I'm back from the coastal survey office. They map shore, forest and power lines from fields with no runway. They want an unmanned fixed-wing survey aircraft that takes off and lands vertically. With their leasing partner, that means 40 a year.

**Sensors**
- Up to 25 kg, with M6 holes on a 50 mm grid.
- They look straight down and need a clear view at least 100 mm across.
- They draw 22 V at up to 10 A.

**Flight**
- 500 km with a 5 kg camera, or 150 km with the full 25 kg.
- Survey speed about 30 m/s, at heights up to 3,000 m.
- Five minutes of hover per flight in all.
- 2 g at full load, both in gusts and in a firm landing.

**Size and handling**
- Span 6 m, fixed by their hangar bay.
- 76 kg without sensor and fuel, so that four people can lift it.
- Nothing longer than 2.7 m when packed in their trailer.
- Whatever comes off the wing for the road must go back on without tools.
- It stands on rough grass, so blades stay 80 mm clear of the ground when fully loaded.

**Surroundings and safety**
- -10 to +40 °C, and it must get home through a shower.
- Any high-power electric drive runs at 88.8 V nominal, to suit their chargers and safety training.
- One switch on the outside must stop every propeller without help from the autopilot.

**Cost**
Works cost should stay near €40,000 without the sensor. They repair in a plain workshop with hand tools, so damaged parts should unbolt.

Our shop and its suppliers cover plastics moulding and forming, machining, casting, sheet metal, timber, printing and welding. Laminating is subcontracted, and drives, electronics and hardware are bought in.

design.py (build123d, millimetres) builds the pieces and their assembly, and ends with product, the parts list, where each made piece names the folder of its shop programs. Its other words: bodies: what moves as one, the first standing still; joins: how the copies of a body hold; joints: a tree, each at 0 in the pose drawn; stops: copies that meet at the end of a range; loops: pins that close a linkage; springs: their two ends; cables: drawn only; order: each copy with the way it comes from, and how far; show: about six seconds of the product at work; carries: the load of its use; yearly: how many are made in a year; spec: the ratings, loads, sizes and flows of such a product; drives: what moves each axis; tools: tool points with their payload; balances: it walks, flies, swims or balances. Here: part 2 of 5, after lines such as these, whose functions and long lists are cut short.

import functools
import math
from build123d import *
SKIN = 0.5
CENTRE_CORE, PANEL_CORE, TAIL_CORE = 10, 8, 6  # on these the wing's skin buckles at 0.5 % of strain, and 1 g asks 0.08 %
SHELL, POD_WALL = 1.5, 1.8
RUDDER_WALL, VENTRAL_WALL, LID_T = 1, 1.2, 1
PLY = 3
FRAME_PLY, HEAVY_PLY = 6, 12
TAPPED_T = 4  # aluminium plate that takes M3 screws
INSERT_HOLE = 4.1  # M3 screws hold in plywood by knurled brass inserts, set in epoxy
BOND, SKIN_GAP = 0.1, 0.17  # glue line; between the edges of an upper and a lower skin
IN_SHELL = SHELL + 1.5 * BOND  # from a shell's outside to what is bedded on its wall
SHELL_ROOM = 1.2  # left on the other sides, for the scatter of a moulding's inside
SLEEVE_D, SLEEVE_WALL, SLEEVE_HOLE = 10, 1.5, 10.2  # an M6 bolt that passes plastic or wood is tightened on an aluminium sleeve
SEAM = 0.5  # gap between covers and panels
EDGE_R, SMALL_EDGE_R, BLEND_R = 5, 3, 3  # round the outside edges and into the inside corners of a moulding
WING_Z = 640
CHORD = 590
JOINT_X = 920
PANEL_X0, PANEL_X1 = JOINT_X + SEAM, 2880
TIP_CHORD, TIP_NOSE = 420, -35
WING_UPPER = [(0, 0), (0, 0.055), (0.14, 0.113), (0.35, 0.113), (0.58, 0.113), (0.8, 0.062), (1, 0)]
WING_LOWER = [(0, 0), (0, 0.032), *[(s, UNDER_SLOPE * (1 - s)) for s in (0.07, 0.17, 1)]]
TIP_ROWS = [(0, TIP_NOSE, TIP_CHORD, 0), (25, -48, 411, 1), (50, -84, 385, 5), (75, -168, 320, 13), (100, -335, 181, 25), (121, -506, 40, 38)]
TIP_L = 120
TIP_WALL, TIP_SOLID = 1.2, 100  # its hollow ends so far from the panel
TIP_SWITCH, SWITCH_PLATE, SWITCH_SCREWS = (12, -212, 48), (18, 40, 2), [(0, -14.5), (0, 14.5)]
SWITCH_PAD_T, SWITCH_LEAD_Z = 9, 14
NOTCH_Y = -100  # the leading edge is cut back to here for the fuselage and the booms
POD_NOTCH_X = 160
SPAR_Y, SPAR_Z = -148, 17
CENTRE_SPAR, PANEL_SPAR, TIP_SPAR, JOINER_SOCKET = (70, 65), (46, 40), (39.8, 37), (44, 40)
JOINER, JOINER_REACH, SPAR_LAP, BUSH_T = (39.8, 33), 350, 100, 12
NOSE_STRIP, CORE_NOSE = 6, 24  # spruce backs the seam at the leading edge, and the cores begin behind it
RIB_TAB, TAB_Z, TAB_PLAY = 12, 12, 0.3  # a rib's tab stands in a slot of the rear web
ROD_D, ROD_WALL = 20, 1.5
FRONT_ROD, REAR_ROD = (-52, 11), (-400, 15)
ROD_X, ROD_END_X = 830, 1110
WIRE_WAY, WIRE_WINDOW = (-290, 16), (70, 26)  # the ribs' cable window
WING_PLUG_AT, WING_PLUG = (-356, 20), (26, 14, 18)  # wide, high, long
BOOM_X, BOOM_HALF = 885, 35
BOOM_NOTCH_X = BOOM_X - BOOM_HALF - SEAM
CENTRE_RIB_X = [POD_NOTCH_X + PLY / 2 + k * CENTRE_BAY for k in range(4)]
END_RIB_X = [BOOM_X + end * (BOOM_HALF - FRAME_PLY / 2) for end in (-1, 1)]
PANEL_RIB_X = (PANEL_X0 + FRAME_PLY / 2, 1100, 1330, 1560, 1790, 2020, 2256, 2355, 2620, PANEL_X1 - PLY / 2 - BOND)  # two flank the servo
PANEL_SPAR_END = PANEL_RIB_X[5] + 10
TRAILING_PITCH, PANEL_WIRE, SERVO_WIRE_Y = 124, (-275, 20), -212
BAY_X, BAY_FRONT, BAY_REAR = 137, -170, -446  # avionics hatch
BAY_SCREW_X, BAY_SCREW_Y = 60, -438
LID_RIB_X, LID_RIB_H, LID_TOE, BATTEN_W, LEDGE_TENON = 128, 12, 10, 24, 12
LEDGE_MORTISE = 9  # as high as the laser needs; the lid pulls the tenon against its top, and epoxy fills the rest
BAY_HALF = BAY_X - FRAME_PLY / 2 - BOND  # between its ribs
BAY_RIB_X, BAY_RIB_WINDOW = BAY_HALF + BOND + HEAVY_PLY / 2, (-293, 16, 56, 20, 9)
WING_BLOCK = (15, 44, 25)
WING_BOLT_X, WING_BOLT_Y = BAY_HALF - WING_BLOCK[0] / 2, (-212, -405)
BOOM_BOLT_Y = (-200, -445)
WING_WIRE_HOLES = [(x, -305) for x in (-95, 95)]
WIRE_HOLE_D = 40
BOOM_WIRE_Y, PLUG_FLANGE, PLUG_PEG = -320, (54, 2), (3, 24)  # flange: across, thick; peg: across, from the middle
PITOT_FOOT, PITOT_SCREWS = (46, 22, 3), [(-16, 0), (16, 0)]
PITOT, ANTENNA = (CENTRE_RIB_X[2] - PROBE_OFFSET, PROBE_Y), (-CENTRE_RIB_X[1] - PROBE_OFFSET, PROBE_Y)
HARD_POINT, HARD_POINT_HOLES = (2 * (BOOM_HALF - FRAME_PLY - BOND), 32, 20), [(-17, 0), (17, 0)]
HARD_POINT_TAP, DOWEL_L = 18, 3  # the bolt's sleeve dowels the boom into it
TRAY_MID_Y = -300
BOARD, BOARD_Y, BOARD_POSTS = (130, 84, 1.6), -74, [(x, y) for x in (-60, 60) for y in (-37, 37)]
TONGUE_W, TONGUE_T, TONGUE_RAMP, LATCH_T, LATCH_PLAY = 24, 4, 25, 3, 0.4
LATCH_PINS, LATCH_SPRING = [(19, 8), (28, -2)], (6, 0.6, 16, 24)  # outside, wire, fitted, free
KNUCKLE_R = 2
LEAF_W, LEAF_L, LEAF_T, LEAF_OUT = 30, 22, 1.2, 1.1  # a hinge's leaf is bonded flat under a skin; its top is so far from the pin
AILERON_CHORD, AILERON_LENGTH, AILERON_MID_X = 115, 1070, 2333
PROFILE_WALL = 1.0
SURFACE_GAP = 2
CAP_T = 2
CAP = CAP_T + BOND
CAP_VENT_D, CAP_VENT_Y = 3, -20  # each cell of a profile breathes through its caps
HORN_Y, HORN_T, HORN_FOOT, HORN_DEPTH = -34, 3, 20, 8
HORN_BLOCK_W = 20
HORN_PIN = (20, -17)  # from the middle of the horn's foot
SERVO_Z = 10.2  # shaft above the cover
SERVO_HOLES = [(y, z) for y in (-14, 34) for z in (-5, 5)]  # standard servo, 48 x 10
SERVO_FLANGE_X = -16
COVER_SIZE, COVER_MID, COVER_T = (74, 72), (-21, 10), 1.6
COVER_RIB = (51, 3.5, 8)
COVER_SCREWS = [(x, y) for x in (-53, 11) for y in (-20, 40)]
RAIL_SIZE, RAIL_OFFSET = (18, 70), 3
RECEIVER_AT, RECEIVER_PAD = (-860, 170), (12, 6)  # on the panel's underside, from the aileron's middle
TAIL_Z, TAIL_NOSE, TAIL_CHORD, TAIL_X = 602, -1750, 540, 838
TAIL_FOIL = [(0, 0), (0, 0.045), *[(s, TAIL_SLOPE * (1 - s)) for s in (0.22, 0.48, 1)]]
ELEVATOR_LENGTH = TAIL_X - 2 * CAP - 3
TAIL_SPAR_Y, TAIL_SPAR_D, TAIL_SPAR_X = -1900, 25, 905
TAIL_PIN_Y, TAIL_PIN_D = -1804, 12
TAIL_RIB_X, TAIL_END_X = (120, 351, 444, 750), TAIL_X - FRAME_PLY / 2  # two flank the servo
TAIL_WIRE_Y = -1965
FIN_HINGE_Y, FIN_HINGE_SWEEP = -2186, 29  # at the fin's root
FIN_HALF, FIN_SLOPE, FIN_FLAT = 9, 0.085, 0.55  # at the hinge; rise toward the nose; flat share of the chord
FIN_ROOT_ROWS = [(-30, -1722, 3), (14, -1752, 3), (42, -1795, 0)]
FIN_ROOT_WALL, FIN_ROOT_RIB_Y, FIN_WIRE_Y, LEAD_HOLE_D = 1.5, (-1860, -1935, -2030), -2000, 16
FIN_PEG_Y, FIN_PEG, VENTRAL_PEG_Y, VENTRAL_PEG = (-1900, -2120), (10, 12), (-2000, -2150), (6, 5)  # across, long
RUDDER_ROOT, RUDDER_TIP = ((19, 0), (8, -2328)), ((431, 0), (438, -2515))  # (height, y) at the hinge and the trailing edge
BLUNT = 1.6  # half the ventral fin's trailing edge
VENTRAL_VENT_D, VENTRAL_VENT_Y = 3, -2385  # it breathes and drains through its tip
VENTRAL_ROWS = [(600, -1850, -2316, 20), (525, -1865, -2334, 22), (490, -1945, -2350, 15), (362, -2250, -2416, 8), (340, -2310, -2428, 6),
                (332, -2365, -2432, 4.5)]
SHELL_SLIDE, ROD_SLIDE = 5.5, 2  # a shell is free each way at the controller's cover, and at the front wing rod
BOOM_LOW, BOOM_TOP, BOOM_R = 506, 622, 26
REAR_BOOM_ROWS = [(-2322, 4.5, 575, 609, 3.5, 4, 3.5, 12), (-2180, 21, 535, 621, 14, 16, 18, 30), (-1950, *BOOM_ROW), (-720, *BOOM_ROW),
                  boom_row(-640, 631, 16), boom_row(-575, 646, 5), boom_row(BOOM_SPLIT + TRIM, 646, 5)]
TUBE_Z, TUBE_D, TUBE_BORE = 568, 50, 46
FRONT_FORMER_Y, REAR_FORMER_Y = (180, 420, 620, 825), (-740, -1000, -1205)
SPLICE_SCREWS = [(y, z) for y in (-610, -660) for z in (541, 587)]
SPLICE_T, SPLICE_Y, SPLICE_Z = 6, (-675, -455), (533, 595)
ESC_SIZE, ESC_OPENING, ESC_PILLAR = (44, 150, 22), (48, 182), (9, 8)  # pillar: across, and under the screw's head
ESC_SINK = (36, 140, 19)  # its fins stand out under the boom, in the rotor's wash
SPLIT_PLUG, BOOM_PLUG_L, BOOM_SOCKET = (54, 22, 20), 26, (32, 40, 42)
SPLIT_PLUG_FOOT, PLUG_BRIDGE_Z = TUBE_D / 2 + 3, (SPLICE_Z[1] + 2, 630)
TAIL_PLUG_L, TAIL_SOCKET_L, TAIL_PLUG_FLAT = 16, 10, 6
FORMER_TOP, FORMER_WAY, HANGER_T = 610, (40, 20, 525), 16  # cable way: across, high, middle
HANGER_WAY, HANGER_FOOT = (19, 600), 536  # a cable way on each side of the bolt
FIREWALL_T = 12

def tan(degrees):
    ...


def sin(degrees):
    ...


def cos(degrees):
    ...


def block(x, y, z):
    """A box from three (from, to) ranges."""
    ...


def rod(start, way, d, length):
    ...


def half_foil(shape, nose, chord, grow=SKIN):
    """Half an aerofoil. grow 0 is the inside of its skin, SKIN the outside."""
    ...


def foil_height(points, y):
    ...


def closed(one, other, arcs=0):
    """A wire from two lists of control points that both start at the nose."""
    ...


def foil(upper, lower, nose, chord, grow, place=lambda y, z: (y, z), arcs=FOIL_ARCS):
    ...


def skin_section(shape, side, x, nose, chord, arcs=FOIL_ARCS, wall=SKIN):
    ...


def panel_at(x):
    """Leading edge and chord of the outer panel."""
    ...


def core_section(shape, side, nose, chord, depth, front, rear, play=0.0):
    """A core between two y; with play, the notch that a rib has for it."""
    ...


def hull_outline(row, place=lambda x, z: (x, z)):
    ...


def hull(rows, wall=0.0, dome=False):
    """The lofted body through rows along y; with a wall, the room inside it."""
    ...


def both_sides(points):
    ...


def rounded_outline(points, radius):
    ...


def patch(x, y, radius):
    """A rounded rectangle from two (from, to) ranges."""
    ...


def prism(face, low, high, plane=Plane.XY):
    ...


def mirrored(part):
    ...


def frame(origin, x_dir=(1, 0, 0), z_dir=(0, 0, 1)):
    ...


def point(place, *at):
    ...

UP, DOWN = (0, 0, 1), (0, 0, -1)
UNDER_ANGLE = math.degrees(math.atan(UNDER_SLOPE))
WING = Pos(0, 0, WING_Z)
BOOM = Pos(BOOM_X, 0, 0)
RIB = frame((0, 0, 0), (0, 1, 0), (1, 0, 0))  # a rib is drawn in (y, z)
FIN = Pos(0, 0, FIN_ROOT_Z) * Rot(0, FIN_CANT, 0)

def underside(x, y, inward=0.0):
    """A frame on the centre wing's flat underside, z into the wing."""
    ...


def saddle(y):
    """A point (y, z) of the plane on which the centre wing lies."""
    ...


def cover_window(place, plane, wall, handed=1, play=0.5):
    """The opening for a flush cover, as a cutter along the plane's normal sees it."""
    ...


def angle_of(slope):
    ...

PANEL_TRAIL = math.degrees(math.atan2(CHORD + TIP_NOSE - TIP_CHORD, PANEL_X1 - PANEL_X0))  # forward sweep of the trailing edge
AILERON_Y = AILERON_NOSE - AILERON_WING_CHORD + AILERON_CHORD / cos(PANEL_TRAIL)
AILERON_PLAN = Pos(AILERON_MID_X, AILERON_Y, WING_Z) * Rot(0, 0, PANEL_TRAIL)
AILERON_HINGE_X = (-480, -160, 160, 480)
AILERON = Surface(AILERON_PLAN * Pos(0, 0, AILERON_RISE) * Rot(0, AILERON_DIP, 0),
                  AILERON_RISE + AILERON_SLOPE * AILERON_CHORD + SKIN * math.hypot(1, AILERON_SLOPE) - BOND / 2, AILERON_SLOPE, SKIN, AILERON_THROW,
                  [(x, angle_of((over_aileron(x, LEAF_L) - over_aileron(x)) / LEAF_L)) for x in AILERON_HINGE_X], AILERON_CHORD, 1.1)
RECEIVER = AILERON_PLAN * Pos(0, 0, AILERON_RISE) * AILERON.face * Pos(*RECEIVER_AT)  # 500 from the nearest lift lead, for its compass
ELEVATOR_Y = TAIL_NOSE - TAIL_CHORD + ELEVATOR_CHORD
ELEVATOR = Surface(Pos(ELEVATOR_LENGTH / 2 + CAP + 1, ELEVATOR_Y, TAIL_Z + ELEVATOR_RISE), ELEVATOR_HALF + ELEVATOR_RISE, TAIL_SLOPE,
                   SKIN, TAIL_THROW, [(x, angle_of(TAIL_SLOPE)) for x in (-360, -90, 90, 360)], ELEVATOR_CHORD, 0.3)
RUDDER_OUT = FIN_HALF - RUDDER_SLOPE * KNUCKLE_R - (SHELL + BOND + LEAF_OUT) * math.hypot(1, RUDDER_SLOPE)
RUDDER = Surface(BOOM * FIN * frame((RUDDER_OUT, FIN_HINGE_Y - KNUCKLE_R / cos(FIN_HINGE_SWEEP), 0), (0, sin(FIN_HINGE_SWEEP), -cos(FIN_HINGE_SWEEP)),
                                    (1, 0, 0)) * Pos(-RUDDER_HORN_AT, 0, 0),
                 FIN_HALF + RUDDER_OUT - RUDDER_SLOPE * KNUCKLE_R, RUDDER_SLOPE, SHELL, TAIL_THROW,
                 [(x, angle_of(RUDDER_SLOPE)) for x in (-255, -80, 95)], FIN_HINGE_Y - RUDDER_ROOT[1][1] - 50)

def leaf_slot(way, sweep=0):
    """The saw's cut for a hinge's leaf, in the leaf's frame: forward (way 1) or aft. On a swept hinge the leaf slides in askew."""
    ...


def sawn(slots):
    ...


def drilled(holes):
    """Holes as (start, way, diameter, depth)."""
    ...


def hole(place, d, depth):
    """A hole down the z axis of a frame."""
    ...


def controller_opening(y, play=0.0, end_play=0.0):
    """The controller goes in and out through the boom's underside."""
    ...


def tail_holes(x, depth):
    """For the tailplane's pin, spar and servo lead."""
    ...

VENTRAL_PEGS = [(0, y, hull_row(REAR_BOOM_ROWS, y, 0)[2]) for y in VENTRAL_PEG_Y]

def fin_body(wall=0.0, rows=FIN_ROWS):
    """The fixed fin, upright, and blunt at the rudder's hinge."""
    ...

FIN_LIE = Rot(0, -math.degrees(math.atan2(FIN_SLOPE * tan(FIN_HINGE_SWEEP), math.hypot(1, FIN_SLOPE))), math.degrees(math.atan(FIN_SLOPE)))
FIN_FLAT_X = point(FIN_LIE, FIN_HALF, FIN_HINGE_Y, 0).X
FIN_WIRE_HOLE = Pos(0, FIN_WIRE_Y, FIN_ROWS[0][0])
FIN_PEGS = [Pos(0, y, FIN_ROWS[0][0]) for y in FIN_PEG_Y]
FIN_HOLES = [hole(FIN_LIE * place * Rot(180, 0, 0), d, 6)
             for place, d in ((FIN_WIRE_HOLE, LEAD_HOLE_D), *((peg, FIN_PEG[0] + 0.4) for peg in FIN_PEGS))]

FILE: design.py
FIN_HINGE = FIN_LIE * (BOOM * FIN).inverse() * RUDDER.hinge


def fin_window():
    return cover_window(FIN_HINGE * RUDDER.servo, Plane.YZ, SHELL, handed=-1)


def fin_slots():
    return [FIN_HINGE * Pos(x, 0, 0) * Rot(rise, 0, 0) * leaf_slot(1, FIN_HINGE_SWEEP) for x, rise in RUDDER.hinges]


def peg(d, length, foot=0):
    """A pilot with a lead-in, standing on z = 0."""
    with BuildPart() as part:
        add(rod((0, 0, -foot), UP, d, foot + length))
        chamfer(part.edges().sort_by(Axis.Z)[-1], 1)
    return part.solid()


def make_fin_right():
    hollow = fin_body(SHELL)
    with BuildPart() as part:
        add(FIN_LIE * fin_body())
        add(FIN_LIE * hollow.fillet(1.2, hollow.faces().sort_by(Axis.Z)[0].edges()), mode=Mode.SUBTRACT)
        add([prism(fin_window(), 0, FIN_FLAT_X - 2 * FIN_HALF, Plane.YZ), *drilled(FIN_HOLES), *sawn(fin_slots())], mode=Mode.SUBTRACT)
    return part.part


def make_fin_left():
    return mirrored(make_fin_right())


STUB_X = TAIL_X + 2 * SEAM - BOOM_X


def tail_plug_section(play=0.0):
    """Round, with a flat on top that keys it."""
    with BuildSketch() as sketch:
        Circle(LEAD_HOLE_D / 2 - play)
        split(bisect_by=Plane.XZ.offset(play - TAIL_PLUG_FLAT))
    return sketch.sketch.face()


def fin_root_body(wall):
    """The foot of the fin, with the stub that carries the tailplane's section on to the boom."""
    section = Face(foil(TAIL_FOIL, TAIL_FOIL, TAIL_NOSE - wall, TAIL_CHORD - 8 * wall, SKIN - wall / 2, lambda y, z: (STUB_X + wall, y, TAIL_Z + z)))
    stub = Solid.extrude(section, (-STUB_X - wall - 2, 0, 0))
    return stub.fuse(FIN * fin_body(wall, FIN_ROOT_ROWS))


def make_fin_root_right():
    """Sintered and bonded on the boom."""
    ribs = [block((-60, 60), (y - 2, y + 2), (0, 700)) - rod((4, y - 2, 638), (0, 1, 0), 14, 4) for y in FIN_ROOT_RIB_Y]
    socket = Pos(STUB_X, TAIL_WIRE_Y, TAIL_Z) * RIB
    with BuildPart() as part:
        add(fin_root_body(0))
        add(fin_root_body(FIN_ROOT_WALL).cut(hull(REAR_BOOM_ROWS, -BOND - FIN_ROOT_WALL), *ribs), mode=Mode.SUBTRACT)
        add([*(FIN * place * peg(*FIN_PEG, 1) for place in FIN_PEGS), socket * rod((0, 0, 0), UP, LEAD_HOLE_D + 5, 14)])
        add(hull(REAR_BOOM_ROWS, -BOND), mode=Mode.SUBTRACT)
        add(drilled([*tail_holes(STUB_X, 28)[:2], hole(FIN * FIN_WIRE_HOLE, LEAD_HOLE_D, 40)]), mode=Mode.SUBTRACT)
        add([socket * prism(tail_plug_section(), 0, TAIL_SOCKET_L), socket * rod((0, 0, 0), UP, 10, 28)], mode=Mode.SUBTRACT)
    return part.part


def make_fin_root_left():
    return mirrored(make_fin_root_right())


def ventral_body(wall):
    sections = []
    for z, nose, rear, thick in VENTRAL_ROWS[:-1] if wall else VENTRAL_ROWS:  # the tip is solid
        nose, rear, thick = nose - wall * 3, rear + wall * 3, thick - wall
        at = lambda s: nose + s * (rear - nose)
        half = [(nose, 0), (nose, 0.7 * thick), (at(0.15), thick), (at(0.35), thick), (at(0.55), thick), (at(0.8), (thick + BLUNT - wall) / 2),
                (rear, BLUNT - wall)]
        sections.append(closed(*[[(side * t, y, z) for y, t in half] for side in (1, -1)]))
    return Solid.make_loft(sections, ruled=True)


def make_ventral_fin():
    """Sintered, and bonded under the boom by its saddle, where two pegs set it straight."""
    with BuildPart() as part:
        add(ventral_body(0))
        add(ventral_body(VENTRAL_WALL) - hull(REAR_BOOM_ROWS, -BOND - VENTRAL_WALL), mode=Mode.SUBTRACT)
        add(hull(REAR_BOOM_ROWS, -BOND), mode=Mode.SUBTRACT)
        add([Pos(at) * peg(*VENTRAL_PEG, 2) for at in VENTRAL_PEGS])
        add([rod((0, y - 40, z - 5), UP, 14, 25) for _, y, z in VENTRAL_PEGS], mode=Mode.SUBTRACT)  # ways out for the powder
        add(rod((0, VENTRAL_VENT_Y, VENTRAL_ROWS[-1][0]), UP, VENTRAL_VENT_D, 10), mode=Mode.SUBTRACT)
    return part.part


# ================================================================ wing and tailplane skins
WING_LATCH = (900, -226, 668)
LATCH_TRAVEL = 6


def centre_notches():
    return [patch(x, (NOTCH_Y, 20), 1.6) for x in ((-POD_NOTCH_X, POD_NOTCH_X), (BOOM_NOTCH_X, JOINT_X + 20), (-BOOM_NOTCH_X, -JOINT_X - 20))]


def centre_upper_cuts():
    slots = [patch((side * WING_LATCH[0] - 2.5, side * WING_LATCH[0] + 2.5), (WING_LATCH[1] - 5, WING_LATCH[1] + LATCH_TRAVEL + 5), 1.6)
             for side in (1, -1)]
    return [patch((-BAY_X, BAY_X), (BAY_REAR, BAY_FRONT), 1.6), *slots]


CENTRE_LOWER_HOLES = [*(hole(WING.inverse() * underside(*at) * Rot(180, 0, 0), d, 5) for at, d in
                        [*(((side * WING_BOLT_X, y), SLEEVE_HOLE) for side in (1, -1) for y in WING_BOLT_Y),
                         *(((side * BOOM_X, BOOM_WIRE_Y), PLUG_FLANGE[0] + 1) for side in (1, -1)),
                         *((at, WIRE_HOLE_D) for at in WING_WIRE_HOLES), (PITOT, 8.4), (ANTENNA, 8.4),
                         *(((x + dx, y), 3.4) for x, y in (PITOT, ANTENNA) for dx, _ in PITOT_SCREWS)]),
                      *((point(WING.inverse() * underside(side * BOOM_X, y)), (0, 0, 1), SLEEVE_HOLE, 5) for side in (1, -1) for y in BOOM_BOLT_Y)]


def straight_skin(shape, side, half_span, nose, chord, cuts, holes=()):
    with BuildPart() as part:
        extrude(Face(skin_section(shape, side, -half_span, nose, chord)), amount=2 * half_span, dir=(1, 0, 0))
        split(bisect_by=Plane((0, 0, side * SKIN_GAP / 2), z_dir=(0, 0, side)))
        add([prism(face, -100, 100) for face in cuts] + drilled(holes), mode=Mode.SUBTRACT)
    return part.part


def make_centre_upper_skin():
    return straight_skin(WING_UPPER, 1, JOINT_X, 0, CHORD, centre_notches() + centre_upper_cuts())


def make_centre_lower_skin():
    return straight_skin(WING_LOWER, -1, JOINT_X, 0, CHORD, centre_notches(), CENTRE_LOWER_HOLES)


def on_wing_top(x, y):
    """A frame on the centre wing's upper skin, z outward."""
    outer = half_foil(WING_UPPER, 0, CHORD)
    return frame((x, y, foil_height(outer, y)), z_dir=(0, foil_height(outer, y - 0.5) - foil_height(outer, y + 0.5), 1))


BAY_SCREWS = [on_wing_top(side * BAY_SCREW_X, BAY_SCREW_Y) * Pos(0, 0, LID_T - SKIN) for side in (1, -1)]
BAY_LID_HOLES = [hole(place, 3.4, 3) for place in BAY_SCREWS]


def make_avionics_lid():
    with BuildPart() as part:
        extrude(Face(skin_section(WING_UPPER, 1, SEAM - BAY_X, 0, CHORD, wall=LID_T)), amount=2 * (BAY_X - SEAM), dir=(1, 0, 0))
        add(block((-200, 200), (BAY_REAR + 2 * SEAM, BAY_FRONT - 2 * SEAM), (0, 100)), mode=Mode.INTERSECT)
        add(drilled(BAY_LID_HOLES), mode=Mode.SUBTRACT)
    return part.part


AILERON_BAY_X = -AILERON_LENGTH / 2 - CAP - SURFACE_GAP


def aileron_bay():
    return WING.inverse() * AILERON_PLAN * patch((AILERON_BAY_X, AILERON_LENGTH), (-2 * AILERON_CHORD, KNUCKLE_R), 1.6)


def panel_cuts(side):
    return [aileron_bay(), *(cover_window(place, Plane.XY, SKIN) for place in (AILERON.hinge * AILERON.servo, RECEIVER) if side < 0)]


def panel_skin(shape, side):
    with BuildPart() as part:
        add(Solid.make_loft([skin_section(shape, side, x, *panel_at(x), arcs=0) for x in (PANEL_X0, PANEL_X1 - BOND)], ruled=True))
        split(bisect_by=Plane((0, 0, side * SKIN_GAP / 2), z_dir=(0, 0, side)))
        add([prism(face, -100, 100) for face in panel_cuts(side)], mode=Mode.SUBTRACT)
    return part.part


def make_panel_upper_skin_right():
    return panel_skin(WING_UPPER, 1)


def make_panel_lower_skin_right():
    return panel_skin(WING_LOWER, -1)


def make_panel_upper_skin_left():
    return mirrored(make_panel_upper_skin_right())


def make_panel_lower_skin_left():
    return mirrored(make_panel_lower_skin_right())

def make_wing_tip_right():
    def section(x, nose, chord, droop, grow):
        return foil(WING_UPPER, WING_LOWER, nose, chord, grow, lambda y, z: (x, y, z - droop), arcs=0)

    hollow = Solid.make_loft([section(x, nose - x / 10, chord - x / 10, droop, SKIN - TIP_WALL + 0.006 * x) for x, nose, chord, droop in TIP_ROWS])
    with BuildPart() as part:
        add(Solid.make_loft([section(*row, SKIN + row[0] / 100) for row in TIP_ROWS]))
        add(hollow & block((TIP_WALL, TIP_SOLID), (-CHORD, 0), (-100, 100)), mode=Mode.SUBTRACT)
        split(bisect_by=Plane.YZ.offset(TIP_L), keep=Keep.BOTTOM)
        with BuildSketch(Plane.YZ):  # spigot into the spar, open for the powder
            with Locations((SPAR_Y, SPAR_Z)):
                Circle(TIP_SPAR[1] / 2 - BOND)
        extrude(amount=-30)
        chamfer(part.edges().sort_by(Axis.X)[0], 1)
        add(rod((4, SPAR_Y, SPAR_Z), (-1, 0, 0), TIP_SPAR[1] - 5, 40), mode=Mode.SUBTRACT)
    return part.part


def make_wing_tip_left():
    """A flat pad on its top takes the stop switch's plate, and the leads come in through its inner wall."""
    x, y, z = TIP_SWITCH
    place = Pos(-x, y, z)
    with BuildPart() as part:
        add(mirrored(make_wing_tip_right()))
        add(place * block((-10, 11), (-20, 20), (-SWITCH_PAD_T, 0)))
        add([place * block((-7, 7), (-7, 7), (-SWITCH_PAD_T - 1, 1)),
             *(place * rod((*at, 1), DOWN, PILOT_D, SWITCH_PAD_T + 2) for at in SWITCH_SCREWS),
             rod((1, y, SWITCH_LEAD_Z), (-1, 0, 0), LEAD_HOLE_D, 3)], mode=Mode.SUBTRACT)
    return part.part


def make_switch_plate():
    width, length, thickness = SWITCH_PLATE
    return flat_piece(patch((-width / 2, width / 2), (-length / 2, length / 2), 3), thickness, [([(0, 0)], 6.2), (SWITCH_SCREWS, 3.4)])


def tail_cuts(side):
    window = cover_window(ELEVATOR.hinge * ELEVATOR.servo, Plane.XY, SKIN)
    return [patch((-TAIL_X - 20, TAIL_X + 20), (TAIL_NOSE - TAIL_CHORD - 20, ELEVATOR_Y + KNUCKLE_R), 1.6),
            *([window, window.mirror(Plane.YZ)] if side < 0 else [])]


def make_tail_upper_skin():
    return straight_skin(TAIL_FOIL, 1, TAIL_X, TAIL_NOSE, TAIL_CHORD, tail_cuts(1))


def make_tail_lower_skin():
    return straight_skin(TAIL_FOIL, -1, TAIL_X, TAIL_NOSE, TAIL_CHORD, tail_cuts(-1))


# ================================================================ control surfaces
def surface_outline(surface):
    """Section (y, z) behind the hinge: a bevelled front, a flat side with the horn, and the hinge's side with its crown."""
    front = Vector(-KNUCKLE_R * cos(surface.bevel), KNUCKLE_R * sin(surface.bevel))
    down, out = Vector(-sin(surface.bevel), -cos(surface.bevel)), Vector(-sin(surface.fall), cos(surface.fall))
    foot = front + down * ((front.Y + surface.depth + surface.slope * front.X) / -(down.Y + surface.slope * down.X))
    edge = Vector(-surface.chord, surface.slope * surface.chord - surface.depth)
    head, tail = front + down * ((LEAF_OUT + BOND + PROFILE_WALL - front.dot(out)) / down.dot(out)), edge + (0, 2 * PROFILE_WALL)
    crest = (head + tail) / 2 + Vector(0, surface.crown)
    return Face(Wire([Edge.make_line(head, foot), Edge.make_line(foot, edge), Edge.make_line(edge, tail),
                      Edge.make_three_point_arc(tail, crest, head)]))


def surface_profile(surface):
    """The hollow section, with one web behind the horn."""
    outline, chord = surface_outline(surface), surface.chord
    with BuildSketch() as cells:
        add(outline)
        with Locations((-chord, 0)):
            Rectangle(16, 200, mode=Mode.SUBTRACT)
        offset(amount=-PROFILE_WALL, kind=Kind.INTERSECTION)
        with Locations((-chord / 2, 0)):
            Rectangle(PROFILE_WALL, 200, mode=Mode.SUBTRACT)
    return (outline - cells.sketch).face()


def horn_slot():
    with BuildSketch() as sketch:
        with Locations((0, HORN_Y)):
            SlotOverall(HORN_FOOT + HORN_T + 0.4, HORN_T + 2 * BOND, rotation=90)
    return sketch.sketch.face()


def flap_frames(surface):
    return [Pos(x, 0, 0) * Rot(surface.fall, 0, 0) for x, _ in surface.hinges]


def profile_surface(surface, length):
    profile = surface_profile(surface)
    with BuildPart() as part:
        with BuildSketch(Plane.YZ):
            add(profile)
        extrude(amount=length / 2, both=True)
        add([prism(horn_slot(), -100, point(surface.horn).Z + 4), *sawn(place * leaf_slot(-1) for place in flap_frames(surface))], mode=Mode.SUBTRACT)
    return part.part


def make_aileron():
    return profile_surface(AILERON, AILERON_LENGTH)


def make_elevator():
    return profile_surface(ELEVATOR, ELEVATOR_LENGTH)


def horn_pocket(surface):
    return prism(horn_slot(), -100, point(surface.horn).Z + HORN_DEPTH + BOND)


def horn_block(surface):
    """Fills the profile's front cell, and takes the horn's foot."""
    cell = Face(surface_profile(surface).inner_wires().sort_by(Axis.X)[-1])
    with BuildPart() as part:
        with BuildSketch(Plane.YZ):
            add(cell)
            offset(amount=-1.5 * BOND, kind=Kind.INTERSECTION)
        extrude(amount=HORN_BLOCK_W / 2, both=True)
        add(horn_pocket(surface), mode=Mode.SUBTRACT)
    return part.part


def make_aileron_block():
    return horn_block(AILERON)


def make_elevator_block():
    return horn_block(ELEVATOR)


def make_rudder_right():
    """In the frame of its hinge."""
    local = RUDDER.hinge.inverse() * BOOM * FIN
    (root_hinge, root_edge), (tip_hinge, tip_edge) = [[point(local, 0, y or FIN_HINGE_Y - h * tan(FIN_HINGE_SWEEP), h) for h, y in end]
                                                      for end in (RUDDER_ROOT, RUDDER_TIP)]
    front = lambda z: (-KNUCKLE_R + z * sin(RUDDER.bevel)) / cos(RUDDER.bevel)

    def section(hinge, edge, wall, inset):
        at = lambda y, z: (hinge.X + (edge.X - hinge.X) * y / edge.Y + inset, y, z)
        high, low, rear = FIN_HALF - RUDDER_OUT - 0.5 - wall, 1.5 + wall - RUDDER.depth, edge.Y + 14 * wall
        corners = [(front(high) - 1.2 * wall, high), (front(low) - 1.2 * wall, low), (rear, -RUDDER_OUT - 0.9), (rear, -RUDDER_OUT + 0.9)]
        return Wire.make_polygon([at(*corner) for corner in corners])

    outside, inside = [Solid.make_loft([section(root_hinge, root_edge, wall, -1.5 * wall), section(tip_hinge, tip_edge, wall, 1.5 * wall)],
                                       ruled=True) for wall in (0, RUDDER_WALL)]
    boss = block((-HORN_BLOCK_W / 2, HORN_BLOCK_W / 2), (HORN_Y - 16, HORN_Y + 16), (-50, 50))  # solid round the horn's foot
    pads, pockets = [[place * block((-LEAF_W / 2 - more, LEAF_W / 2 + more), (-LEAF_L - more, 0), (LEAF_OUT - LEAF_T - more, LEAF_OUT + more))
                      for place in flap_frames(RUDDER)] for more in (2.5, 1.5 * BOND)]
    with BuildPart() as part:
        add(outside)
        add([inside.cut(boss, *pads), horn_pocket(RUDDER), *pockets], mode=Mode.SUBTRACT)
        add([rod((x, 2, -RUDDER_OUT), (0, -1, 0), 6, 14) for x in (-200, 50)], mode=Mode.SUBTRACT)  # powder holes in the hinge gap
    return part.part


def make_rudder_left():
    return mirrored(make_rudder_right())


# ================================================================ inside the wing and the tailplane
def plate(face, thickness):
    """A flat piece, standing on z = 0."""
    with BuildPart() as part:
        with BuildSketch():
            add(face)
        extrude(amount=thickness)
    return part.part


WEB_BACK = AILERON_CHORD + KNUCKLE_R  # from the trailing edge to the rear web
CENTRE_WEB_Y = WEB_BACK - CHORD
ROD_HOLE = ROD_D + 0.3


def rib(section, front, rear, holes=(), windows=(), thickness=PLY, tab_z=None):
    """Drawn in (y, z), between two y."""
    with BuildPart() as part:
        with BuildSketch():
            add(Face(section))
            with Locations(((front + rear) / 2, 0)):
                Rectangle(front - rear, 200, mode=Mode.INTERSECT)
            if tab_z is not None:
                with Locations((rear, tab_z)):
                    Rectangle(2 * PLY, RIB_TAB)
            for y, z, d in holes:
                with Locations((y, z)):
                    Circle(d / 2, mode=Mode.SUBTRACT)
            for window in windows:
                add(window, mode=Mode.SUBTRACT)
        extrude(amount=thickness / 2, both=True)
    return part.part


def window(y, z, length, height, radius):
    return patch((y - length / 2, y + length / 2), (z - height / 2, z + height / 2), radius)


def side_view(place, y, z):
    """A rectangle of a frame that is turned about x, seen in (y, z)."""
    return Face(Wire.make_polygon([tuple(point(place, 0, y[i], z[k]))[1:] for i, k in ((0, 0), (1, 0), (1, 1), (0, 1))]))


def wing_plug_section(play=0.0):
    """Narrower at the bottom, which keys it."""
    half, high = WING_PLUG[0] / 2 - play, WING_PLUG[1] / 2 - play
    return rounded_outline(both_sides([(half - 2, -high), (half, high)]), 2 - play)


CABLE_WINDOW = (*WIRE_WAY, *WIRE_WINDOW, 10)
TONGUE_SLOT = (WING_LATCH[1], WING_LATCH[2] - WING_Z, TONGUE_W + 0.4, TONGUE_T + 0.4, 0.1)
LIGHT_WINDOW = (-220, 22, 48, 54, 16)
RIB_NOSE = -SKIN - NOSE_STRIP - BOND  # from the leading edge
UNDER_BATTEN = -SKIN - 1.5 * BOND - PLY  # from the upper skin's outside
LID_FRONT, LID_REAR = on_wing_top(0, BAY_FRONT + BATTEN_W / 2), on_wing_top(0, BAY_SCREW_Y)
LEDGE_Y, LEDGE_Z = (-18, 6), (UNDER_BATTEN - TAPPED_T, UNDER_BATTEN)


def centre_rib(front, spar, holes, windows, thickness, cable_window=CABLE_WINDOW):
    return rib(foil(WING_UPPER, WING_LOWER, 0, CHORD, -BOND), front, CENTRE_WEB_Y + PLY + BOND, [(SPAR_Y, SPAR_Z, spar[0] + 2 * BOND), *holes],
               [window(*cable_window), *windows], thickness, TAB_Z)


def make_centre_rib():
    return centre_rib(RIB_NOSE, CENTRE_SPAR, [(*FRONT_ROD, ROD_HOLE), (*REAR_ROD, ROD_HOLE), (*WING_PLUG_AT, 34), (-87, 14, 32)],
                      [window(*LIGHT_WINDOW)], PLY)


def make_end_rib():
    return centre_rib(NOTCH_Y - PLY - BOND, JOINER_SOCKET, [(*REAR_ROD, ROD_HOLE)],
                      [window(*TONGUE_SLOT), Pos(*WING_PLUG_AT) * wing_plug_section()], FRAME_PLY)


def make_bay_rib():
    """It carries the fuselage from the two wing bolts to the spar, and is pierced only for the leads and the lid ledge's tenon."""
    mortise = side_view(LID_REAR, (-LEDGE_TENON / 2 - BOND, LEDGE_TENON / 2 + BOND), (LEDGE_Z[1] + BOND - LEDGE_MORTISE, LEDGE_Z[1] + BOND))
    return centre_rib(NOTCH_Y - PLY - BOND, CENTRE_SPAR, [], [mortise], HEAVY_PLY, BAY_RIB_WINDOW)


def make_spar_bush():
    """Two of them hold a joiner's socket in the centre spar."""
    return tube(CENTRE_SPAR[1] - 2 * BOND, JOINER_SOCKET[0] + 2 * BOND, BUSH_T)


def panel_web_y(x):
    """The front of the panel's rear web."""
    nose, chord = panel_at(x)
    return nose - chord + (WEB_BACK + PLY) / cos(PANEL_TRAIL)


def core_ends(side, nose, web):
    """The upper core stops short of the hinges' leaves."""
    return nose - CORE_NOSE, web + (LEAF_L if side > 0 else 0) + 2


WING_HALVES = {1: WING_UPPER, -1: WING_LOWER}


def panel_rib(number):
    """The cores run through notches in all but the first and the last."""
    x, thickness = PANEL_RIB_X[number - 1], FRAME_PLY if number == 1 else PLY
    (nose, chord), rear = panel_at(x + thickness / 2), panel_web_y(x + thickness / 2) + BOND
    upper, lower = [half_foil(shape, nose, chord, 0) for shape in WING_HALVES.values()]

    def lightening(y):
        top, low = foil_height(upper, y), foil_height(lower, y)
        return (y, (top - low) / 2, round(top + low) - 2 * PANEL_CORE - 16)

    rods = [(*FRONT_ROD, ROD_HOLE), (*REAR_ROD, ROD_HOLE)] if x < ROD_END_X else []
    light = [SERVO_WIRE_Y, PANEL_WIRE[0], -335, *([] if rods else [round(nose / 2) - 72, -390])] if number > 1 else []
    windows = [window(*TONGUE_SLOT), Pos(*WING_PLUG_AT) * wing_plug_section(), window(*CABLE_WINDOW)] if number == 1 else []
    notches = [core_section(shape, side, nose, chord, PANEL_CORE, *core_ends(side, nose, rear), BOND)
               for side, shape in WING_HALVES.items() if 1 < number < len(PANEL_RIB_X)]
    spar = PANEL_SPAR if x < PANEL_SPAR_END else TIP_SPAR
    return rib(foil(WING_UPPER, WING_LOWER, nose, chord, -1.5 * BOND), nose + RIB_NOSE, rear,
               [(SPAR_Y, SPAR_Z, spar[0] + 2 * BOND), *rods, *(lightening(y) for y in light if y > rear + 45)], windows + notches, thickness, TAB_Z)


def make_panel_rib_1():
    return panel_rib(1)


def make_panel_rib_2():
    return panel_rib(2)


def make_panel_rib_3():
    return panel_rib(3)


def make_panel_rib_4():
    return panel_rib(4)


def make_panel_rib_5():
    return panel_rib(5)


def make_panel_rib_6():
    return panel_rib(6)


def make_panel_rib_7():
    return panel_rib(7)


def make_panel_rib_8():
    return panel_rib(8)


def make_panel_rib_9():
    return panel_rib(9)


def make_panel_rib_10():
    return panel_rib(10)


TRAILING_RIB_X = [PANEL_X0 + 2 + k * TRAILING_PITCH for k in range(8)]
CENTRE_TRAILING_X = [JOINT_X - 2 - k * TRAILING_PITCH for k in range(8)]
TRAILING_Y = AILERON_Y + KNUCKLE_R / cos(PANEL_TRAIL) - WEB_BACK  # of a trailing rib at the aileron's middle


def trailing_rib(chord, play):
    """Behind the rear web, with the trailing edge at its origin."""
    inside = Face(foil(WING_UPPER, WING_LOWER, chord, chord, 0))
    section = (Pos(0, play) * inside & Pos(0, -play) * inside).faces()[0]
    return rib(section.outer_wire(), WEB_BACK - BOND, 10, [(90, 9, 14)])


def make_centre_trailing_rib():
    return trailing_rib(CHORD, BOND / 2)


def make_trailing_rib():
    return trailing_rib(panel_at(TRAILING_RIB_X[-1] + PLY)[1], 1.5 * BOND)


PANEL_SWEEP = angle_of(TIP_NOSE / (PANEL_X1 - PANEL_X0))  # of the leading edge
# Nose strips: upper and lower section, chord, length
NOSE_STRIPS = {"Centre": (WING_UPPER, WING_LOWER, CHORD, BOOM_NOTCH_X - POD_NOTCH_X),
               "Panel": (WING_UPPER, WING_LOWER, TIP_CHORD, PANEL_X1 - PANEL_X0 - 1), "Tail": (TAIL_FOIL, TAIL_FOIL, TAIL_CHORD, 2 * TAIL_X)}


def nose_strip(name):
    """A spruce moulding, with the leading edge at its origin. Both skins are bonded on it."""
    upper, lower, chord, length = NOSE_STRIPS[name]
    return rib(foil(upper, lower, 0, chord, -BOND), 10, RIB_NOSE + BOND, thickness=length)


def make_centre_nose_strip():
    return nose_strip("Centre")


def make_panel_nose_strip():
    return nose_strip("Panel")


def make_tail_nose_strip():
    return nose_strip("Tail")


def strip(x, low, top, thickness=PLY, windows=()):
    """A web between the skins, drawn in (x, z); top is one height or a height for even steps along it."""
    top = top if isinstance(top, list) else [top, top]
    with BuildPart() as part:
        with BuildSketch():
            Polygon((x[0], low), (x[1], low), *[(x[1] + (x[0] - x[1]) * k / (len(top) - 1), z) for k, z in enumerate(top[::-1])], align=None)
            for face in windows:
                add(face, mode=Mode.SUBTRACT)
        extrude(amount=thickness / 2, both=True)
    return part.part


def tab_slot(x, z, thickness):
    return window(x, z, thickness + 2 * TAB_PLAY, RIB_TAB + 2 * BOND, 0.1)


def leaf_notch(x, pin_z):
    return window(x, pin_z + 5, LEAF_W + 2, 11, 0.1)


def wing_inside(y, nose=0, chord=CHORD):
    """Lowest and highest z of a web at y."""
    return BOND - foil_height(half_foil(WING_LOWER, nose, chord, 0), y), foil_height(half_foil(WING_UPPER, nose, chord, 0), y) - BOND


def make_centre_web():
    ribs = [*((x, PLY) for x in CENTRE_RIB_X), *((x, FRAME_PLY) for x in END_RIB_X), (BAY_RIB_X, HEAVY_PLY)]
    return strip((-JOINT_X, JOINT_X), *wing_inside(CENTRE_WEB_Y), windows=[tab_slot(side * x, TAB_Z, t) for side in (1, -1) for x, t in ribs])


def notch_wall(x, windows=()):
    return strip(x, wing_inside(NOTCH_Y - PLY)[0], wing_inside(NOTCH_Y)[1] + BOND, windows=windows)


def make_fuselage_notch_wall():
    return notch_wall((BOND - POD_NOTCH_X, POD_NOTCH_X - BOND))


def make_boom_notch_wall():
    return notch_wall((-BOOM_HALF, BOOM_HALF), [window(0, 28, 34, 28, 6)])


def make_panel_web():
    """Along the aileron's hinge, from its middle."""
    along = lambda x: (x - AILERON_MID_X + (KNUCKLE_R + PLY / 2) * sin(PANEL_TRAIL)) / cos(PANEL_TRAIL)
    ends = [along(PANEL_X0) + 0.2, along(PANEL_X1) - 0.3]
    spots = [point(AILERON_PLAN, ends[0] + (ends[1] - ends[0]) * k / 8, KNUCKLE_R, 0) for k in range(9)]
    heights = [wing_inside(p.Y, *panel_at(p.X)) for p in spots]
    slots = [tab_slot(along(x), TAB_Z, PLY if k else FRAME_PLY) for k, x in enumerate(PANEL_RIB_X)]
    notches = [leaf_notch(x, point(AILERON.hinge, x, 0, 0).Z - WING_Z) for x in AILERON_HINGE_X]
    return strip(ends, heights[0][0], [top for _, top in heights], windows=slots + notches)


HARD_POINT_BOLT = ((0, 0, 0), (0, -sin(UNDER_ANGLE), cos(UNDER_ANGLE)))  # plumb, as the block lies on the sloping skin


def make_hard_point():
    """Bonded between the two ribs over a boom, and tapped for its bolt."""
    with BuildPart() as part:
        Box(*HARD_POINT, align=(Align.CENTER, Align.CENTER, Align.MIN))
        with Locations(*HARD_POINT_HOLES):
            Hole(8)
        add(drilled([(*HARD_POINT_BOLT, d, depth) for d, depth in ((SLEEVE_HOLE, DOWEL_L), (6, HARD_POINT_TAP), (6 - PITCH[6], 2 * HARD_POINT[2]))]),
            mode=Mode.SUBTRACT)
    return part.part


def make_wing_block():
    """Bonded to a bay rib, it hands a wing bolt's pull to the rib's whole side."""
    with BuildPart() as part:
        Box(*WING_BLOCK, align=(Align.CENTER, Align.CENTER, Align.MIN))
        Hole(SLEEVE_HOLE / 2)
    return part.part


def tube(d, bore, length, cross_holes=(), lead_in=0.0):
    with BuildPart() as part:
        with BuildSketch():
            Circle(d / 2)
        extrude(amount=length)
        if lead_in:
            chamfer(part.edges().filter_by(GeomType.CIRCLE), lead_in)
        add([rod((0, 0, 0), UP, bore, length), *(rod((0, -d, at), (0, 1, 0), SLEEVE_HOLE, 2 * d) for at in cross_holes)], mode=Mode.SUBTRACT)
    return part.part


def make_wing_rod():
    return tube(ROD_D, ROD_D - 2 * ROD_WALL, ROD_END_X - ROD_X, lead_in=BAR_CHAMFER)


TRAY_H = SKIN + 0.05 + FRAME_PLY
HARD_POINT_LIFT = (SKIN + BOND) / cos(UNDER_ANGLE)
BOLT_ENDS = ("Front", "Rear")
SLEEVES = {**{f"{end} boom": math.floor(10 * (saddle(y)[1] + HARD_POINT_LIFT + DOWEL_L - HANGER_FOOT)) / 10 for end, y in zip(BOLT_ENDS, BOOM_BOLT_Y)},
           "Wing": POD_WALL + BOND + TRAY_H + WING_BLOCK[2], "Firewall": POD_WALL + BOND + FIREWALL_T}


def sleeve(name):
    return tube(SLEEVE_D, SLEEVE_D - 2 * SLEEVE_WALL, SLEEVES[name], lead_in=SLEEVE_CHAMFER)


def make_front_boom_sleeve():
    return sleeve("Front boom")


def make_rear_boom_sleeve():
    return sleeve("Rear boom")


def make_wing_sleeve():
    return sleeve("Wing")


def make_firewall_sleeve():
    return sleeve("Firewall")


def make_latch_tongue():
    """From its notch. The ramp pushes the bolt aside, and the shoulders bear inside the panel's root rib."""
    shoulder, half, ramp = PANEL_X0 + FRAME_PLY + BOND - WING_LATCH[0], TONGUE_W / 2, 16
    edge = [(shoulder, half), (-5, half), (-5 - ramp, half - ramp * tan(TONGUE_RAMP))]
    with BuildPart() as part:
        with BuildSketch() as sketch:
            Polygon(*edge, *((x, -y) for x, y in edge[::-1]), align=None)
            fillet(sketch.vertices().group_by(Axis.X)[0], 4)
            with Locations((shoulder, 0)):
                Rectangle(12, TONGUE_W + 24, align=(Align.MIN, Align.CENTER))
            with Locations((SEAM / 2, half)):  # the bolt also drops in with the seam pushed shut
                Rectangle(LATCH_T + 2 * LATCH_PLAY + SEAM, 10, mode=Mode.SUBTRACT)
        extrude(amount=TONGUE_T / 2, both=True)
    return part.part


LATCH_SEAT_Y, LATCH_SPRING_Z = 34, 3


def make_latch_bolt():
    """Drawn in (y, z): its tooth lies in the tongue's notch, its knob stands out of the upper skin."""
    spigot = [(LATCH_SEAT_Y + y, LATCH_SPRING_Z + z) for y, z in ((0, -1.5), (8, -1.5), (8, 1.5), (0, 1.5))]
    with BuildPart() as part:
        with BuildSketch():
            Polygon((7.3, -7), (LATCH_SEAT_Y, -7), *spigot, (LATCH_SEAT_Y, 13), (3, 13), (3, 48), (-3, 48), (-3, 3), (7.3, 3), align=None)
            with Locations((0, 48)):
                Circle(3)
            with Locations(*[(y - LATCH_TRAVEL / 2, z) for y, z in LATCH_PINS]):
                SlotOverall(LATCH_TRAVEL + 3.1, 3.3, mode=Mode.SUBTRACT)
        extrude(amount=LATCH_T / 2, both=True)
    return part.part


LATCH_HALF = JOINT_X - FRAME_PLY - BOND - WING_LATCH[0]


def make_latch_housing():
    end = LATCH_SEAT_Y + LATCH_SPRING[2]
    with BuildPart() as part:
        add(block((-LATCH_HALF, LATCH_HALF), (-18, end + 4), (-11, 14)))
        with BuildSketch(Plane.YZ):
            Rectangle(TONGUE_W + 1, TONGUE_T + 0.8)
            with Locations(*LATCH_PINS):
                Circle(1.55)
        extrude(amount=LATCH_HALF, both=True, mode=Mode.SUBTRACT)
        add(block((-LATCH_T / 2 - 0.25, LATCH_T / 2 + 0.25), (-4, end), (-7.2, 20)), mode=Mode.SUBTRACT)
        add(block((-3.4, 3.4), (LATCH_SEAT_Y - 1, end), (LATCH_SPRING_Z - 3.4, 20)), mode=Mode.SUBTRACT)
    return part.part


def make_latch_spring():
    return tube(LATCH_SPRING[0], LATCH_SPRING[0] - 2 * LATCH_SPRING[1], LATCH_SPRING[2])


# Bought electronic units: length between screws less 10, width, height
UNITS = {"Autopilot": (90, 44, 24), "Satellite receiver": (44, 44, 14), "Telemetry radio": (50, 34, 14), "Logic regulator": (44, 24, 14),
         "Regulator": (80, 36, 22), "Generator unit": (84, 44, 30), "Isolator": (56, 36, 30), "Contactor": (56, 36, 30),
         "Payload socket": (30, 20, 14), "Ignition unit": (62, 40, 26)}
UNIT_FLANGE = 4
AVIONICS = {"Autopilot": Pos(0, 0), "Logic regulator": Pos(-40, 72) * Rot(0, 0, 90), "Telemetry radio": Pos(40, 72) * Rot(0, 0, 90)}
PILOT_D = 2.2  # for a 2.9 tapping screw


def unit_screws(name, place=Location()):
    return [place * Pos(side * (UNITS[name][0] / 2 + 5), 0, 0) for side in (1, -1)]


def pilots(places):
    return [(point(place).X, point(place).Y) for place in places]


def flat_piece(outline, thickness, holes=(), windows=()):
    """Outline less round holes (places, diameter) and windows."""
    with BuildPart() as part:
        with BuildSketch():
            add(outline)
            for places, d in holes:
                with Locations(*places):
                    Circle(d / 2, mode=Mode.SUBTRACT)
            for window in windows:
                add(window, mode=Mode.SUBTRACT)
        extrude(amount=thickness)
    return part.part


def make_avionics_tray():
    along = lambda y: (y - TRAY_MID_Y) / cos(UNDER_ANGLE)
    inserts = [*pilots(screw for name, place in AVIONICS.items() for screw in unit_screws(name, place)), *((x, BOARD_Y + y) for x, y in BOARD_POSTS)]
    holes = [([(side * WING_BOLT_X, along(y)) for side in (1, -1) for y in WING_BOLT_Y], SLEEVE_HOLE),
             ([(x, along(y)) for x, y in WING_WIRE_HOLES], WIRE_HOLE_D), (inserts, INSERT_HOLE)]
    return flat_piece(patch((-BAY_HALF, BAY_HALF), (-124, 114), 3), FRAME_PLY, holes, [window(0, BOARD_Y, 100, 70, 12)])


def make_board():
    return flat_piece(patch((-BOARD[0] / 2, BOARD[0] / 2), (-BOARD[1] / 2, BOARD[1] / 2), 3), BOARD[2], [(BOARD_POSTS, 3.2)])


def make_lid_ledge():
    """Its tenons stand in the bay's ribs."""
    reach = BAY_X + FRAME_PLY / 2
    outline = patch((-BAY_HALF, BAY_HALF), LEDGE_Y, 0.2) + patch((-reach, reach), (-LEDGE_TENON / 2, LEDGE_TENON / 2), 0.5)
    return flat_piece(outline, TAPPED_T, [([(side * BAY_SCREW_X, 0) for side in (1, -1)], 3)])


def pitot_foot():
    return patch(*[(-size / 2, size / 2) for size in PITOT_FOOT[:2]], 2)


def make_pitot_plate():
    return flat_piece(pitot_foot(), TAPPED_T, [(PITOT_SCREWS, 3), ([(0, 0)], 10)])


LID_BAR_Y = (-6, BATTEN_W - 6)


def make_lid_sill():
    """Under the skin ahead of the lid, from one bay rib to the other."""
    return plate(patch((-BAY_HALF, BAY_HALF), (-BATTEN_W / 2, BATTEN_W / 2), 1), PLY)


def make_lid_bar():
    """Under the lid's rear edge, it hands the ribs' pull to the two screws."""
    half = LID_RIB_X + FRAME_PLY / 2
    return flat_piece(patch((-half, half), LID_BAR_Y, 1), PLY, [([(side * BAY_SCREW_X, 0) for side in (1, -1)], 3.4)])


def make_lid_rib():
    """Its toe hooks under the sill and its heel lies under the bar, against 150 N of suction on the lid."""
    with BuildPart() as part:
        with BuildSketch():
            add(core_section(WING_UPPER, 1, 0, CHORD, LID_RIB_H, BAY_FRONT + LID_TOE, BAY_SCREW_Y + 10))
            add([side_view(LID_FRONT, (-BATTEN_W / 2 - 1.5, BATTEN_W), (UNDER_BATTEN - 2 * BOND, 5)),
                 side_view(LID_REAR, (LID_BAR_Y[0], LID_BAR_Y[1] + 1), (UNDER_BATTEN - BOND, 5))], mode=Mode.SUBTRACT)
        extrude(amount=FRAME_PLY / 2, both=True)
    return part.part


TAIL_WEB_Y = ELEVATOR_Y + KNUCKLE_R


def tail_rib(windows, thickness):
    holes = [(TAIL_PIN_Y, 0, TAIL_PIN_D + 2 * BOND), (TAIL_SPAR_Y, 0, TAIL_SPAR_D + 2 * BOND), (-1850, 0, 36)]
    return rib(foil(TAIL_FOIL, TAIL_FOIL, TAIL_NOSE, TAIL_CHORD, -BOND), TAIL_NOSE + RIB_NOSE, TAIL_WEB_Y + PLY + BOND, holes,
               [window(-2045, 0, 100, 16, 7.5), *windows], thickness, 0)


def tail_core_section(side, play=0.0):
    return core_section(TAIL_FOIL, side, TAIL_NOSE, TAIL_CHORD, TAIL_CORE, *core_ends(side, TAIL_NOSE, TAIL_WEB_Y + PLY), play)


def make_tail_rib():
    return tail_rib([window(TAIL_WIRE_Y + 10, 0, 50, 30, 14), *(tail_core_section(side, BOND) for side in (1, -1))], PLY)


def make_tail_end_rib():
    return tail_rib([Pos(TAIL_WIRE_Y, 0) * tail_plug_section()], FRAME_PLY)


def make_tail_web():
    half = foil_height(half_foil(TAIL_FOIL, TAIL_NOSE, TAIL_CHORD, 0), TAIL_WEB_Y) - BOND
    ribs, pins = [*((x, PLY) for x in TAIL_RIB_X), (TAIL_END_X, FRAME_PLY)], [point(ELEVATOR.hinge, x, 0, 0) for x, _ in ELEVATOR.hinges]
    return strip((-TAIL_X, TAIL_X), -half, half, windows=[*(tab_slot(side * x, 0, t) for side in (1, -1) for x, t in ribs),
                                                          *(leaf_notch(side * pin.X, pin.Z - TAIL_Z) for side in (1, -1) for pin in pins)])


TAIL_PIN_L, TAIL_PIN_TAP = 175, (5, 20, 15)  # thread, depth drilled, depth tapped
BAR_CHAMFER, SLEEVE_CHAMFER, PITCH = 0.8, 0.3, {3: 0.5, 4: 0.7, 5: 0.8, 6: 1, 8: 1.25}

def tapped_bar(d, length, tap, ends):
    """A turned bar from z = 0, chamfered, with a tapped hole in each of the given ends."""
    thread, depth, tapped = tap
    with BuildPart() as part:
        Cylinder(d / 2, length, align=(Align.CENTER, Align.CENTER, Align.MIN))
        chamfer(part.edges().filter_by(GeomType.CIRCLE), BAR_CHAMFER)
        for z in ends:
            way = (0, 0, -1 if z else 1)
            add([rod((0, 0, z), way, thread, tapped), rod((0, 0, z), way, thread - PITCH[thread], depth)], mode=Mode.SUBTRACT)
    return part.part


def make_tail_pin():
    return tapped_bar(TAIL_PIN_D, TAIL_PIN_L, TAIL_PIN_TAP, [TAIL_PIN_L])


def surface_cap(surface):
    """A hole at the low end of each cell lets the air out in a climb, and drains it."""
    vents = [(y, CAP_T + CAP_VENT_D / 2 - surface.depth - surface.slope * y) for y in (CAP_VENT_Y, -surface.chord / 2 - CAP_VENT_D)]
    return flat_piece(surface_outline(surface), CAP_T, [(vents, CAP_VENT_D)])


def make_aileron_cap():
    return surface_cap(AILERON)


def make_elevator_cap():
    return surface_cap(ELEVATOR)


def make_horn():
    """Drawn in (y, z) from the middle of its foot, which is bonded in the surface."""
    (y, z), half = HORN_PIN, HORN_FOOT / 2
    with BuildPart() as part:
        with BuildSketch():
            Polygon((-half, HORN_DEPTH), (-half, -3), (y - 3, z - 3.5), (y + 3, z + 3.5), (half, -3), (half, HORN_DEPTH), align=None)
            with Locations(HORN_PIN):
                Circle(5)
                Circle(1.5, mode=Mode.SUBTRACT)
        extrude(amount=HORN_T / 2, both=True)
    return part.part


def make_servo_cover_right():
    """Flush plate with the arm's slot, and two lugs that carry the servo on its side. Two ribs take its torque to the screws."""
    length, width, height = COVER_RIB
    with BuildPart() as part:
        with BuildSketch():
            with Locations(COVER_MID):
                RectangleRounded(*COVER_SIZE, 4)
            SlotOverall(44, 5, rotation=90, mode=Mode.SUBTRACT)
            with Locations(*COVER_SCREWS):
                Circle(1.7, mode=Mode.SUBTRACT)
        extrude(amount=-COVER_T)
        with BuildSketch(Plane.YZ.offset(SERVO_FLANGE_X)):
            with Locations(*[(y, 0) for y, z in SERVO_HOLES if z > 0]):
                Rectangle(7.4, 2 * SERVO_Z, align=(Align.CENTER, Align.MIN))
            with Locations(*[(y, SERVO_Z + z) for y, z in SERVO_HOLES]):
                Circle(PILOT_D / 2, mode=Mode.SUBTRACT)
        extrude(amount=-10)
        with BuildSketch():
            for end, lug_y in ((-1, SERVO_HOLES[0][0]), (1, SERVO_HOLES[-1][0])):
                rib_y = COVER_MID[1] + end * (COVER_SIZE[1] - width) / 2
                with Locations((COVER_MID[0], rib_y)):
                    Rectangle(length, width)
                add(patch((SERVO_FLANGE_X - 10, SERVO_FLANGE_X), (lug_y + end * 2, rib_y), 0.5))
        extrude(amount=height)
    return part.part


def make_servo_cover_left():
    return mirrored(make_servo_cover_right())


def make_receiver_cover():
    """From its middle; the receiver stands on two pads."""
    d, height = RECEIVER_PAD
    pads = pilots(unit_screws("Satellite receiver", Rot(0, 0, 90)))
    with BuildPart() as part:
        with BuildSketch():
            RectangleRounded(*COVER_SIZE, 4)
            with Locations(*[(x - COVER_MID[0], y - COVER_MID[1]) for x, y in COVER_SCREWS]):
                Circle(1.7, mode=Mode.SUBTRACT)
        extrude(amount=-COVER_T)
        with BuildSketch():
            with Locations(*pads):
                Circle(d / 2)
                Circle(PILOT_D / 2, mode=Mode.SUBTRACT)
        extrude(amount=height)
    return part.part


def make_servo_rail():
    pitch = COVER_SCREWS[1][1] - COVER_SCREWS[0][1]
    return flat_piece(patch((RAIL_OFFSET - RAIL_SIZE[0] / 2, RAIL_OFFSET + RAIL_SIZE[0] / 2), (-RAIL_SIZE[1] / 2, RAIL_SIZE[1] / 2), 2), TAPPED_T,
                      [([(0, -pitch / 2), (0, pitch / 2)], 3)])


# ================================================================ inside the booms
def boom_section(top, room=SHELL_ROOM):
    """The inside of a boom, less some room, in (x, z)."""
    wall = SHELL + room
    return Face(hull_outline((0, BOOM_HALF - wall, BOOM_LOW + wall, top - wall, *[BOOM_R - wall] * 4)))


def make_former():
    with BuildPart() as part:
        with BuildSketch():
            add(boom_section(BOOM_TOP))
            split(bisect_by=Plane.XZ.offset(-FORMER_TOP))
            with Locations((0, TUBE_Z)):
                Circle(TUBE_D / 2 + BOND, mode=Mode.SUBTRACT)
            with Locations((0, FORMER_WAY[2])):
                SlotOverall(*FORMER_WAY[:2], mode=Mode.SUBTRACT)
        extrude(amount=FRAME_PLY / 2, both=True)
    return part.part


def hanger(y):
    """Bonded round the tube, it bears up against the boom's saddle."""
    with BuildPart() as part:
        with BuildSketch(Plane.XZ):
            add(boom_section(WING_Z + 2 * BOOM_R))
            with Locations((0, TUBE_Z)):
                Circle(TUBE_D / 2 + BOND, mode=Mode.SUBTRACT)
            with Locations(*both_sides([HANGER_WAY])):
                Circle(8, mode=Mode.SUBTRACT)
        extrude(amount=HANGER_T / 2, both=True)
        split(bisect_by=Plane.XY.offset(HANGER_FOOT))
        split(bisect_by=Plane(Pos(0, -y, 0) * underside(0, y, -IN_SHELL)), keep=Keep.BOTTOM)
        chamfer(part.faces().sort_by(Axis.Z)[-1].edges().sort_by(SortBy.LENGTH)[:2], SMALL_EDGE_R)
        add(rod((0, 0, BOOM_LOW), (0, 0, 1), SLEEVE_HOLE, 200), mode=Mode.SUBTRACT)
    return part.part


def make_front_hanger():
    return hanger(BOOM_BOLT_Y[0])


def make_rear_hanger():
    return hanger(BOOM_BOLT_Y[1])


ESC_SCREWS = [(x, y) for x in (-17, 17) for y in (-80, 80)]
ESC_TRAY_Z = TUBE_Z - TUBE_D / 2 - BOND - TAPPED_T
ESC_SCREW_Z = ESC_TRAY_Z - UNIT_FLANGE - ESC_PILLAR[1]


def make_controller_tray():
    half = (FRONT_FORMER_Y[3] - FRONT_FORMER_Y[2] - FRAME_PLY) / 2 - BOND
    return flat_piece(patch((-24, 24), (-half, half), 1), TAPPED_T, [(ESC_SCREWS, 3)], [patch((-16, 16), (-70, 70), 8)])


def make_controller_cover():
    """A piece of the boom's underside, round the controller's fins. The four screws in its pillars also hold the controller."""
    outside, inside = [prism(Face(hull_outline((0, BOOM_HALF - wall, BOOM_LOW + wall, BOOM_TOP, *[BOOM_R - wall] * 4))), -100, 100, Plane.XZ)
                       for wall in (0, SHELL)]
    with BuildPart() as part:
        add(prism(controller_opening(0, SEAM, SHELL_SLIDE), BOOM_LOW, TUBE_Z))
        add(inside, mode=Mode.SUBTRACT)
        add([rod((*at, BOOM_LOW), UP, ESC_PILLAR[0], ESC_TRAY_Z - UNIT_FLANGE - BOOM_LOW) for at in ESC_SCREWS])
        add(outside, mode=Mode.INTERSECT)
        add([rod((*at, BOOM_LOW), UP, d, top - BOOM_LOW) for at in ESC_SCREWS for d, top in ((6.2, ESC_SCREW_Z), (3.4, ESC_TRAY_Z))],
            mode=Mode.SUBTRACT)
        with BuildSketch(Plane.XY.offset(BOOM_LOW)):
            RectangleRounded(ESC_SINK[0] + 2, ESC_SINK[1] + 2, 1)
        extrude(amount=8, mode=Mode.SUBTRACT)
    return part.part


def make_splice_plate():
    """Drawn in (y, z); bonded in the front boom, it takes the rear boom's four screws."""
    middle = sum(SPLICE_Z) / 2
    return flat_piece(patch(SPLICE_Y, SPLICE_Z, 8), SPLICE_T, [(SPLICE_SCREWS, 6), ([(-487, middle)], 34)],
                      [window(-558, middle, 72, 42, 12), window(-635, middle, 60, 26, 12)])


def make_plug_bridge():
    """Drawn in (x, z). Bonded across the rear shell's mouth, it keeps the split's plug mated while the tube slides under it."""
    (width, _, height), half = SPLIT_PLUG, BOOM_HALF - IN_SHELL
    notch = patch((-width / 2 - BOND, width / 2 + BOND), (TUBE_Z, TUBE_Z + SPLIT_PLUG_FOOT + height + BOND), 0.1)
    return flat_piece(patch((-half, half), PLUG_BRIDGE_Z, 1), HEAVY_PLY, windows=[notch])
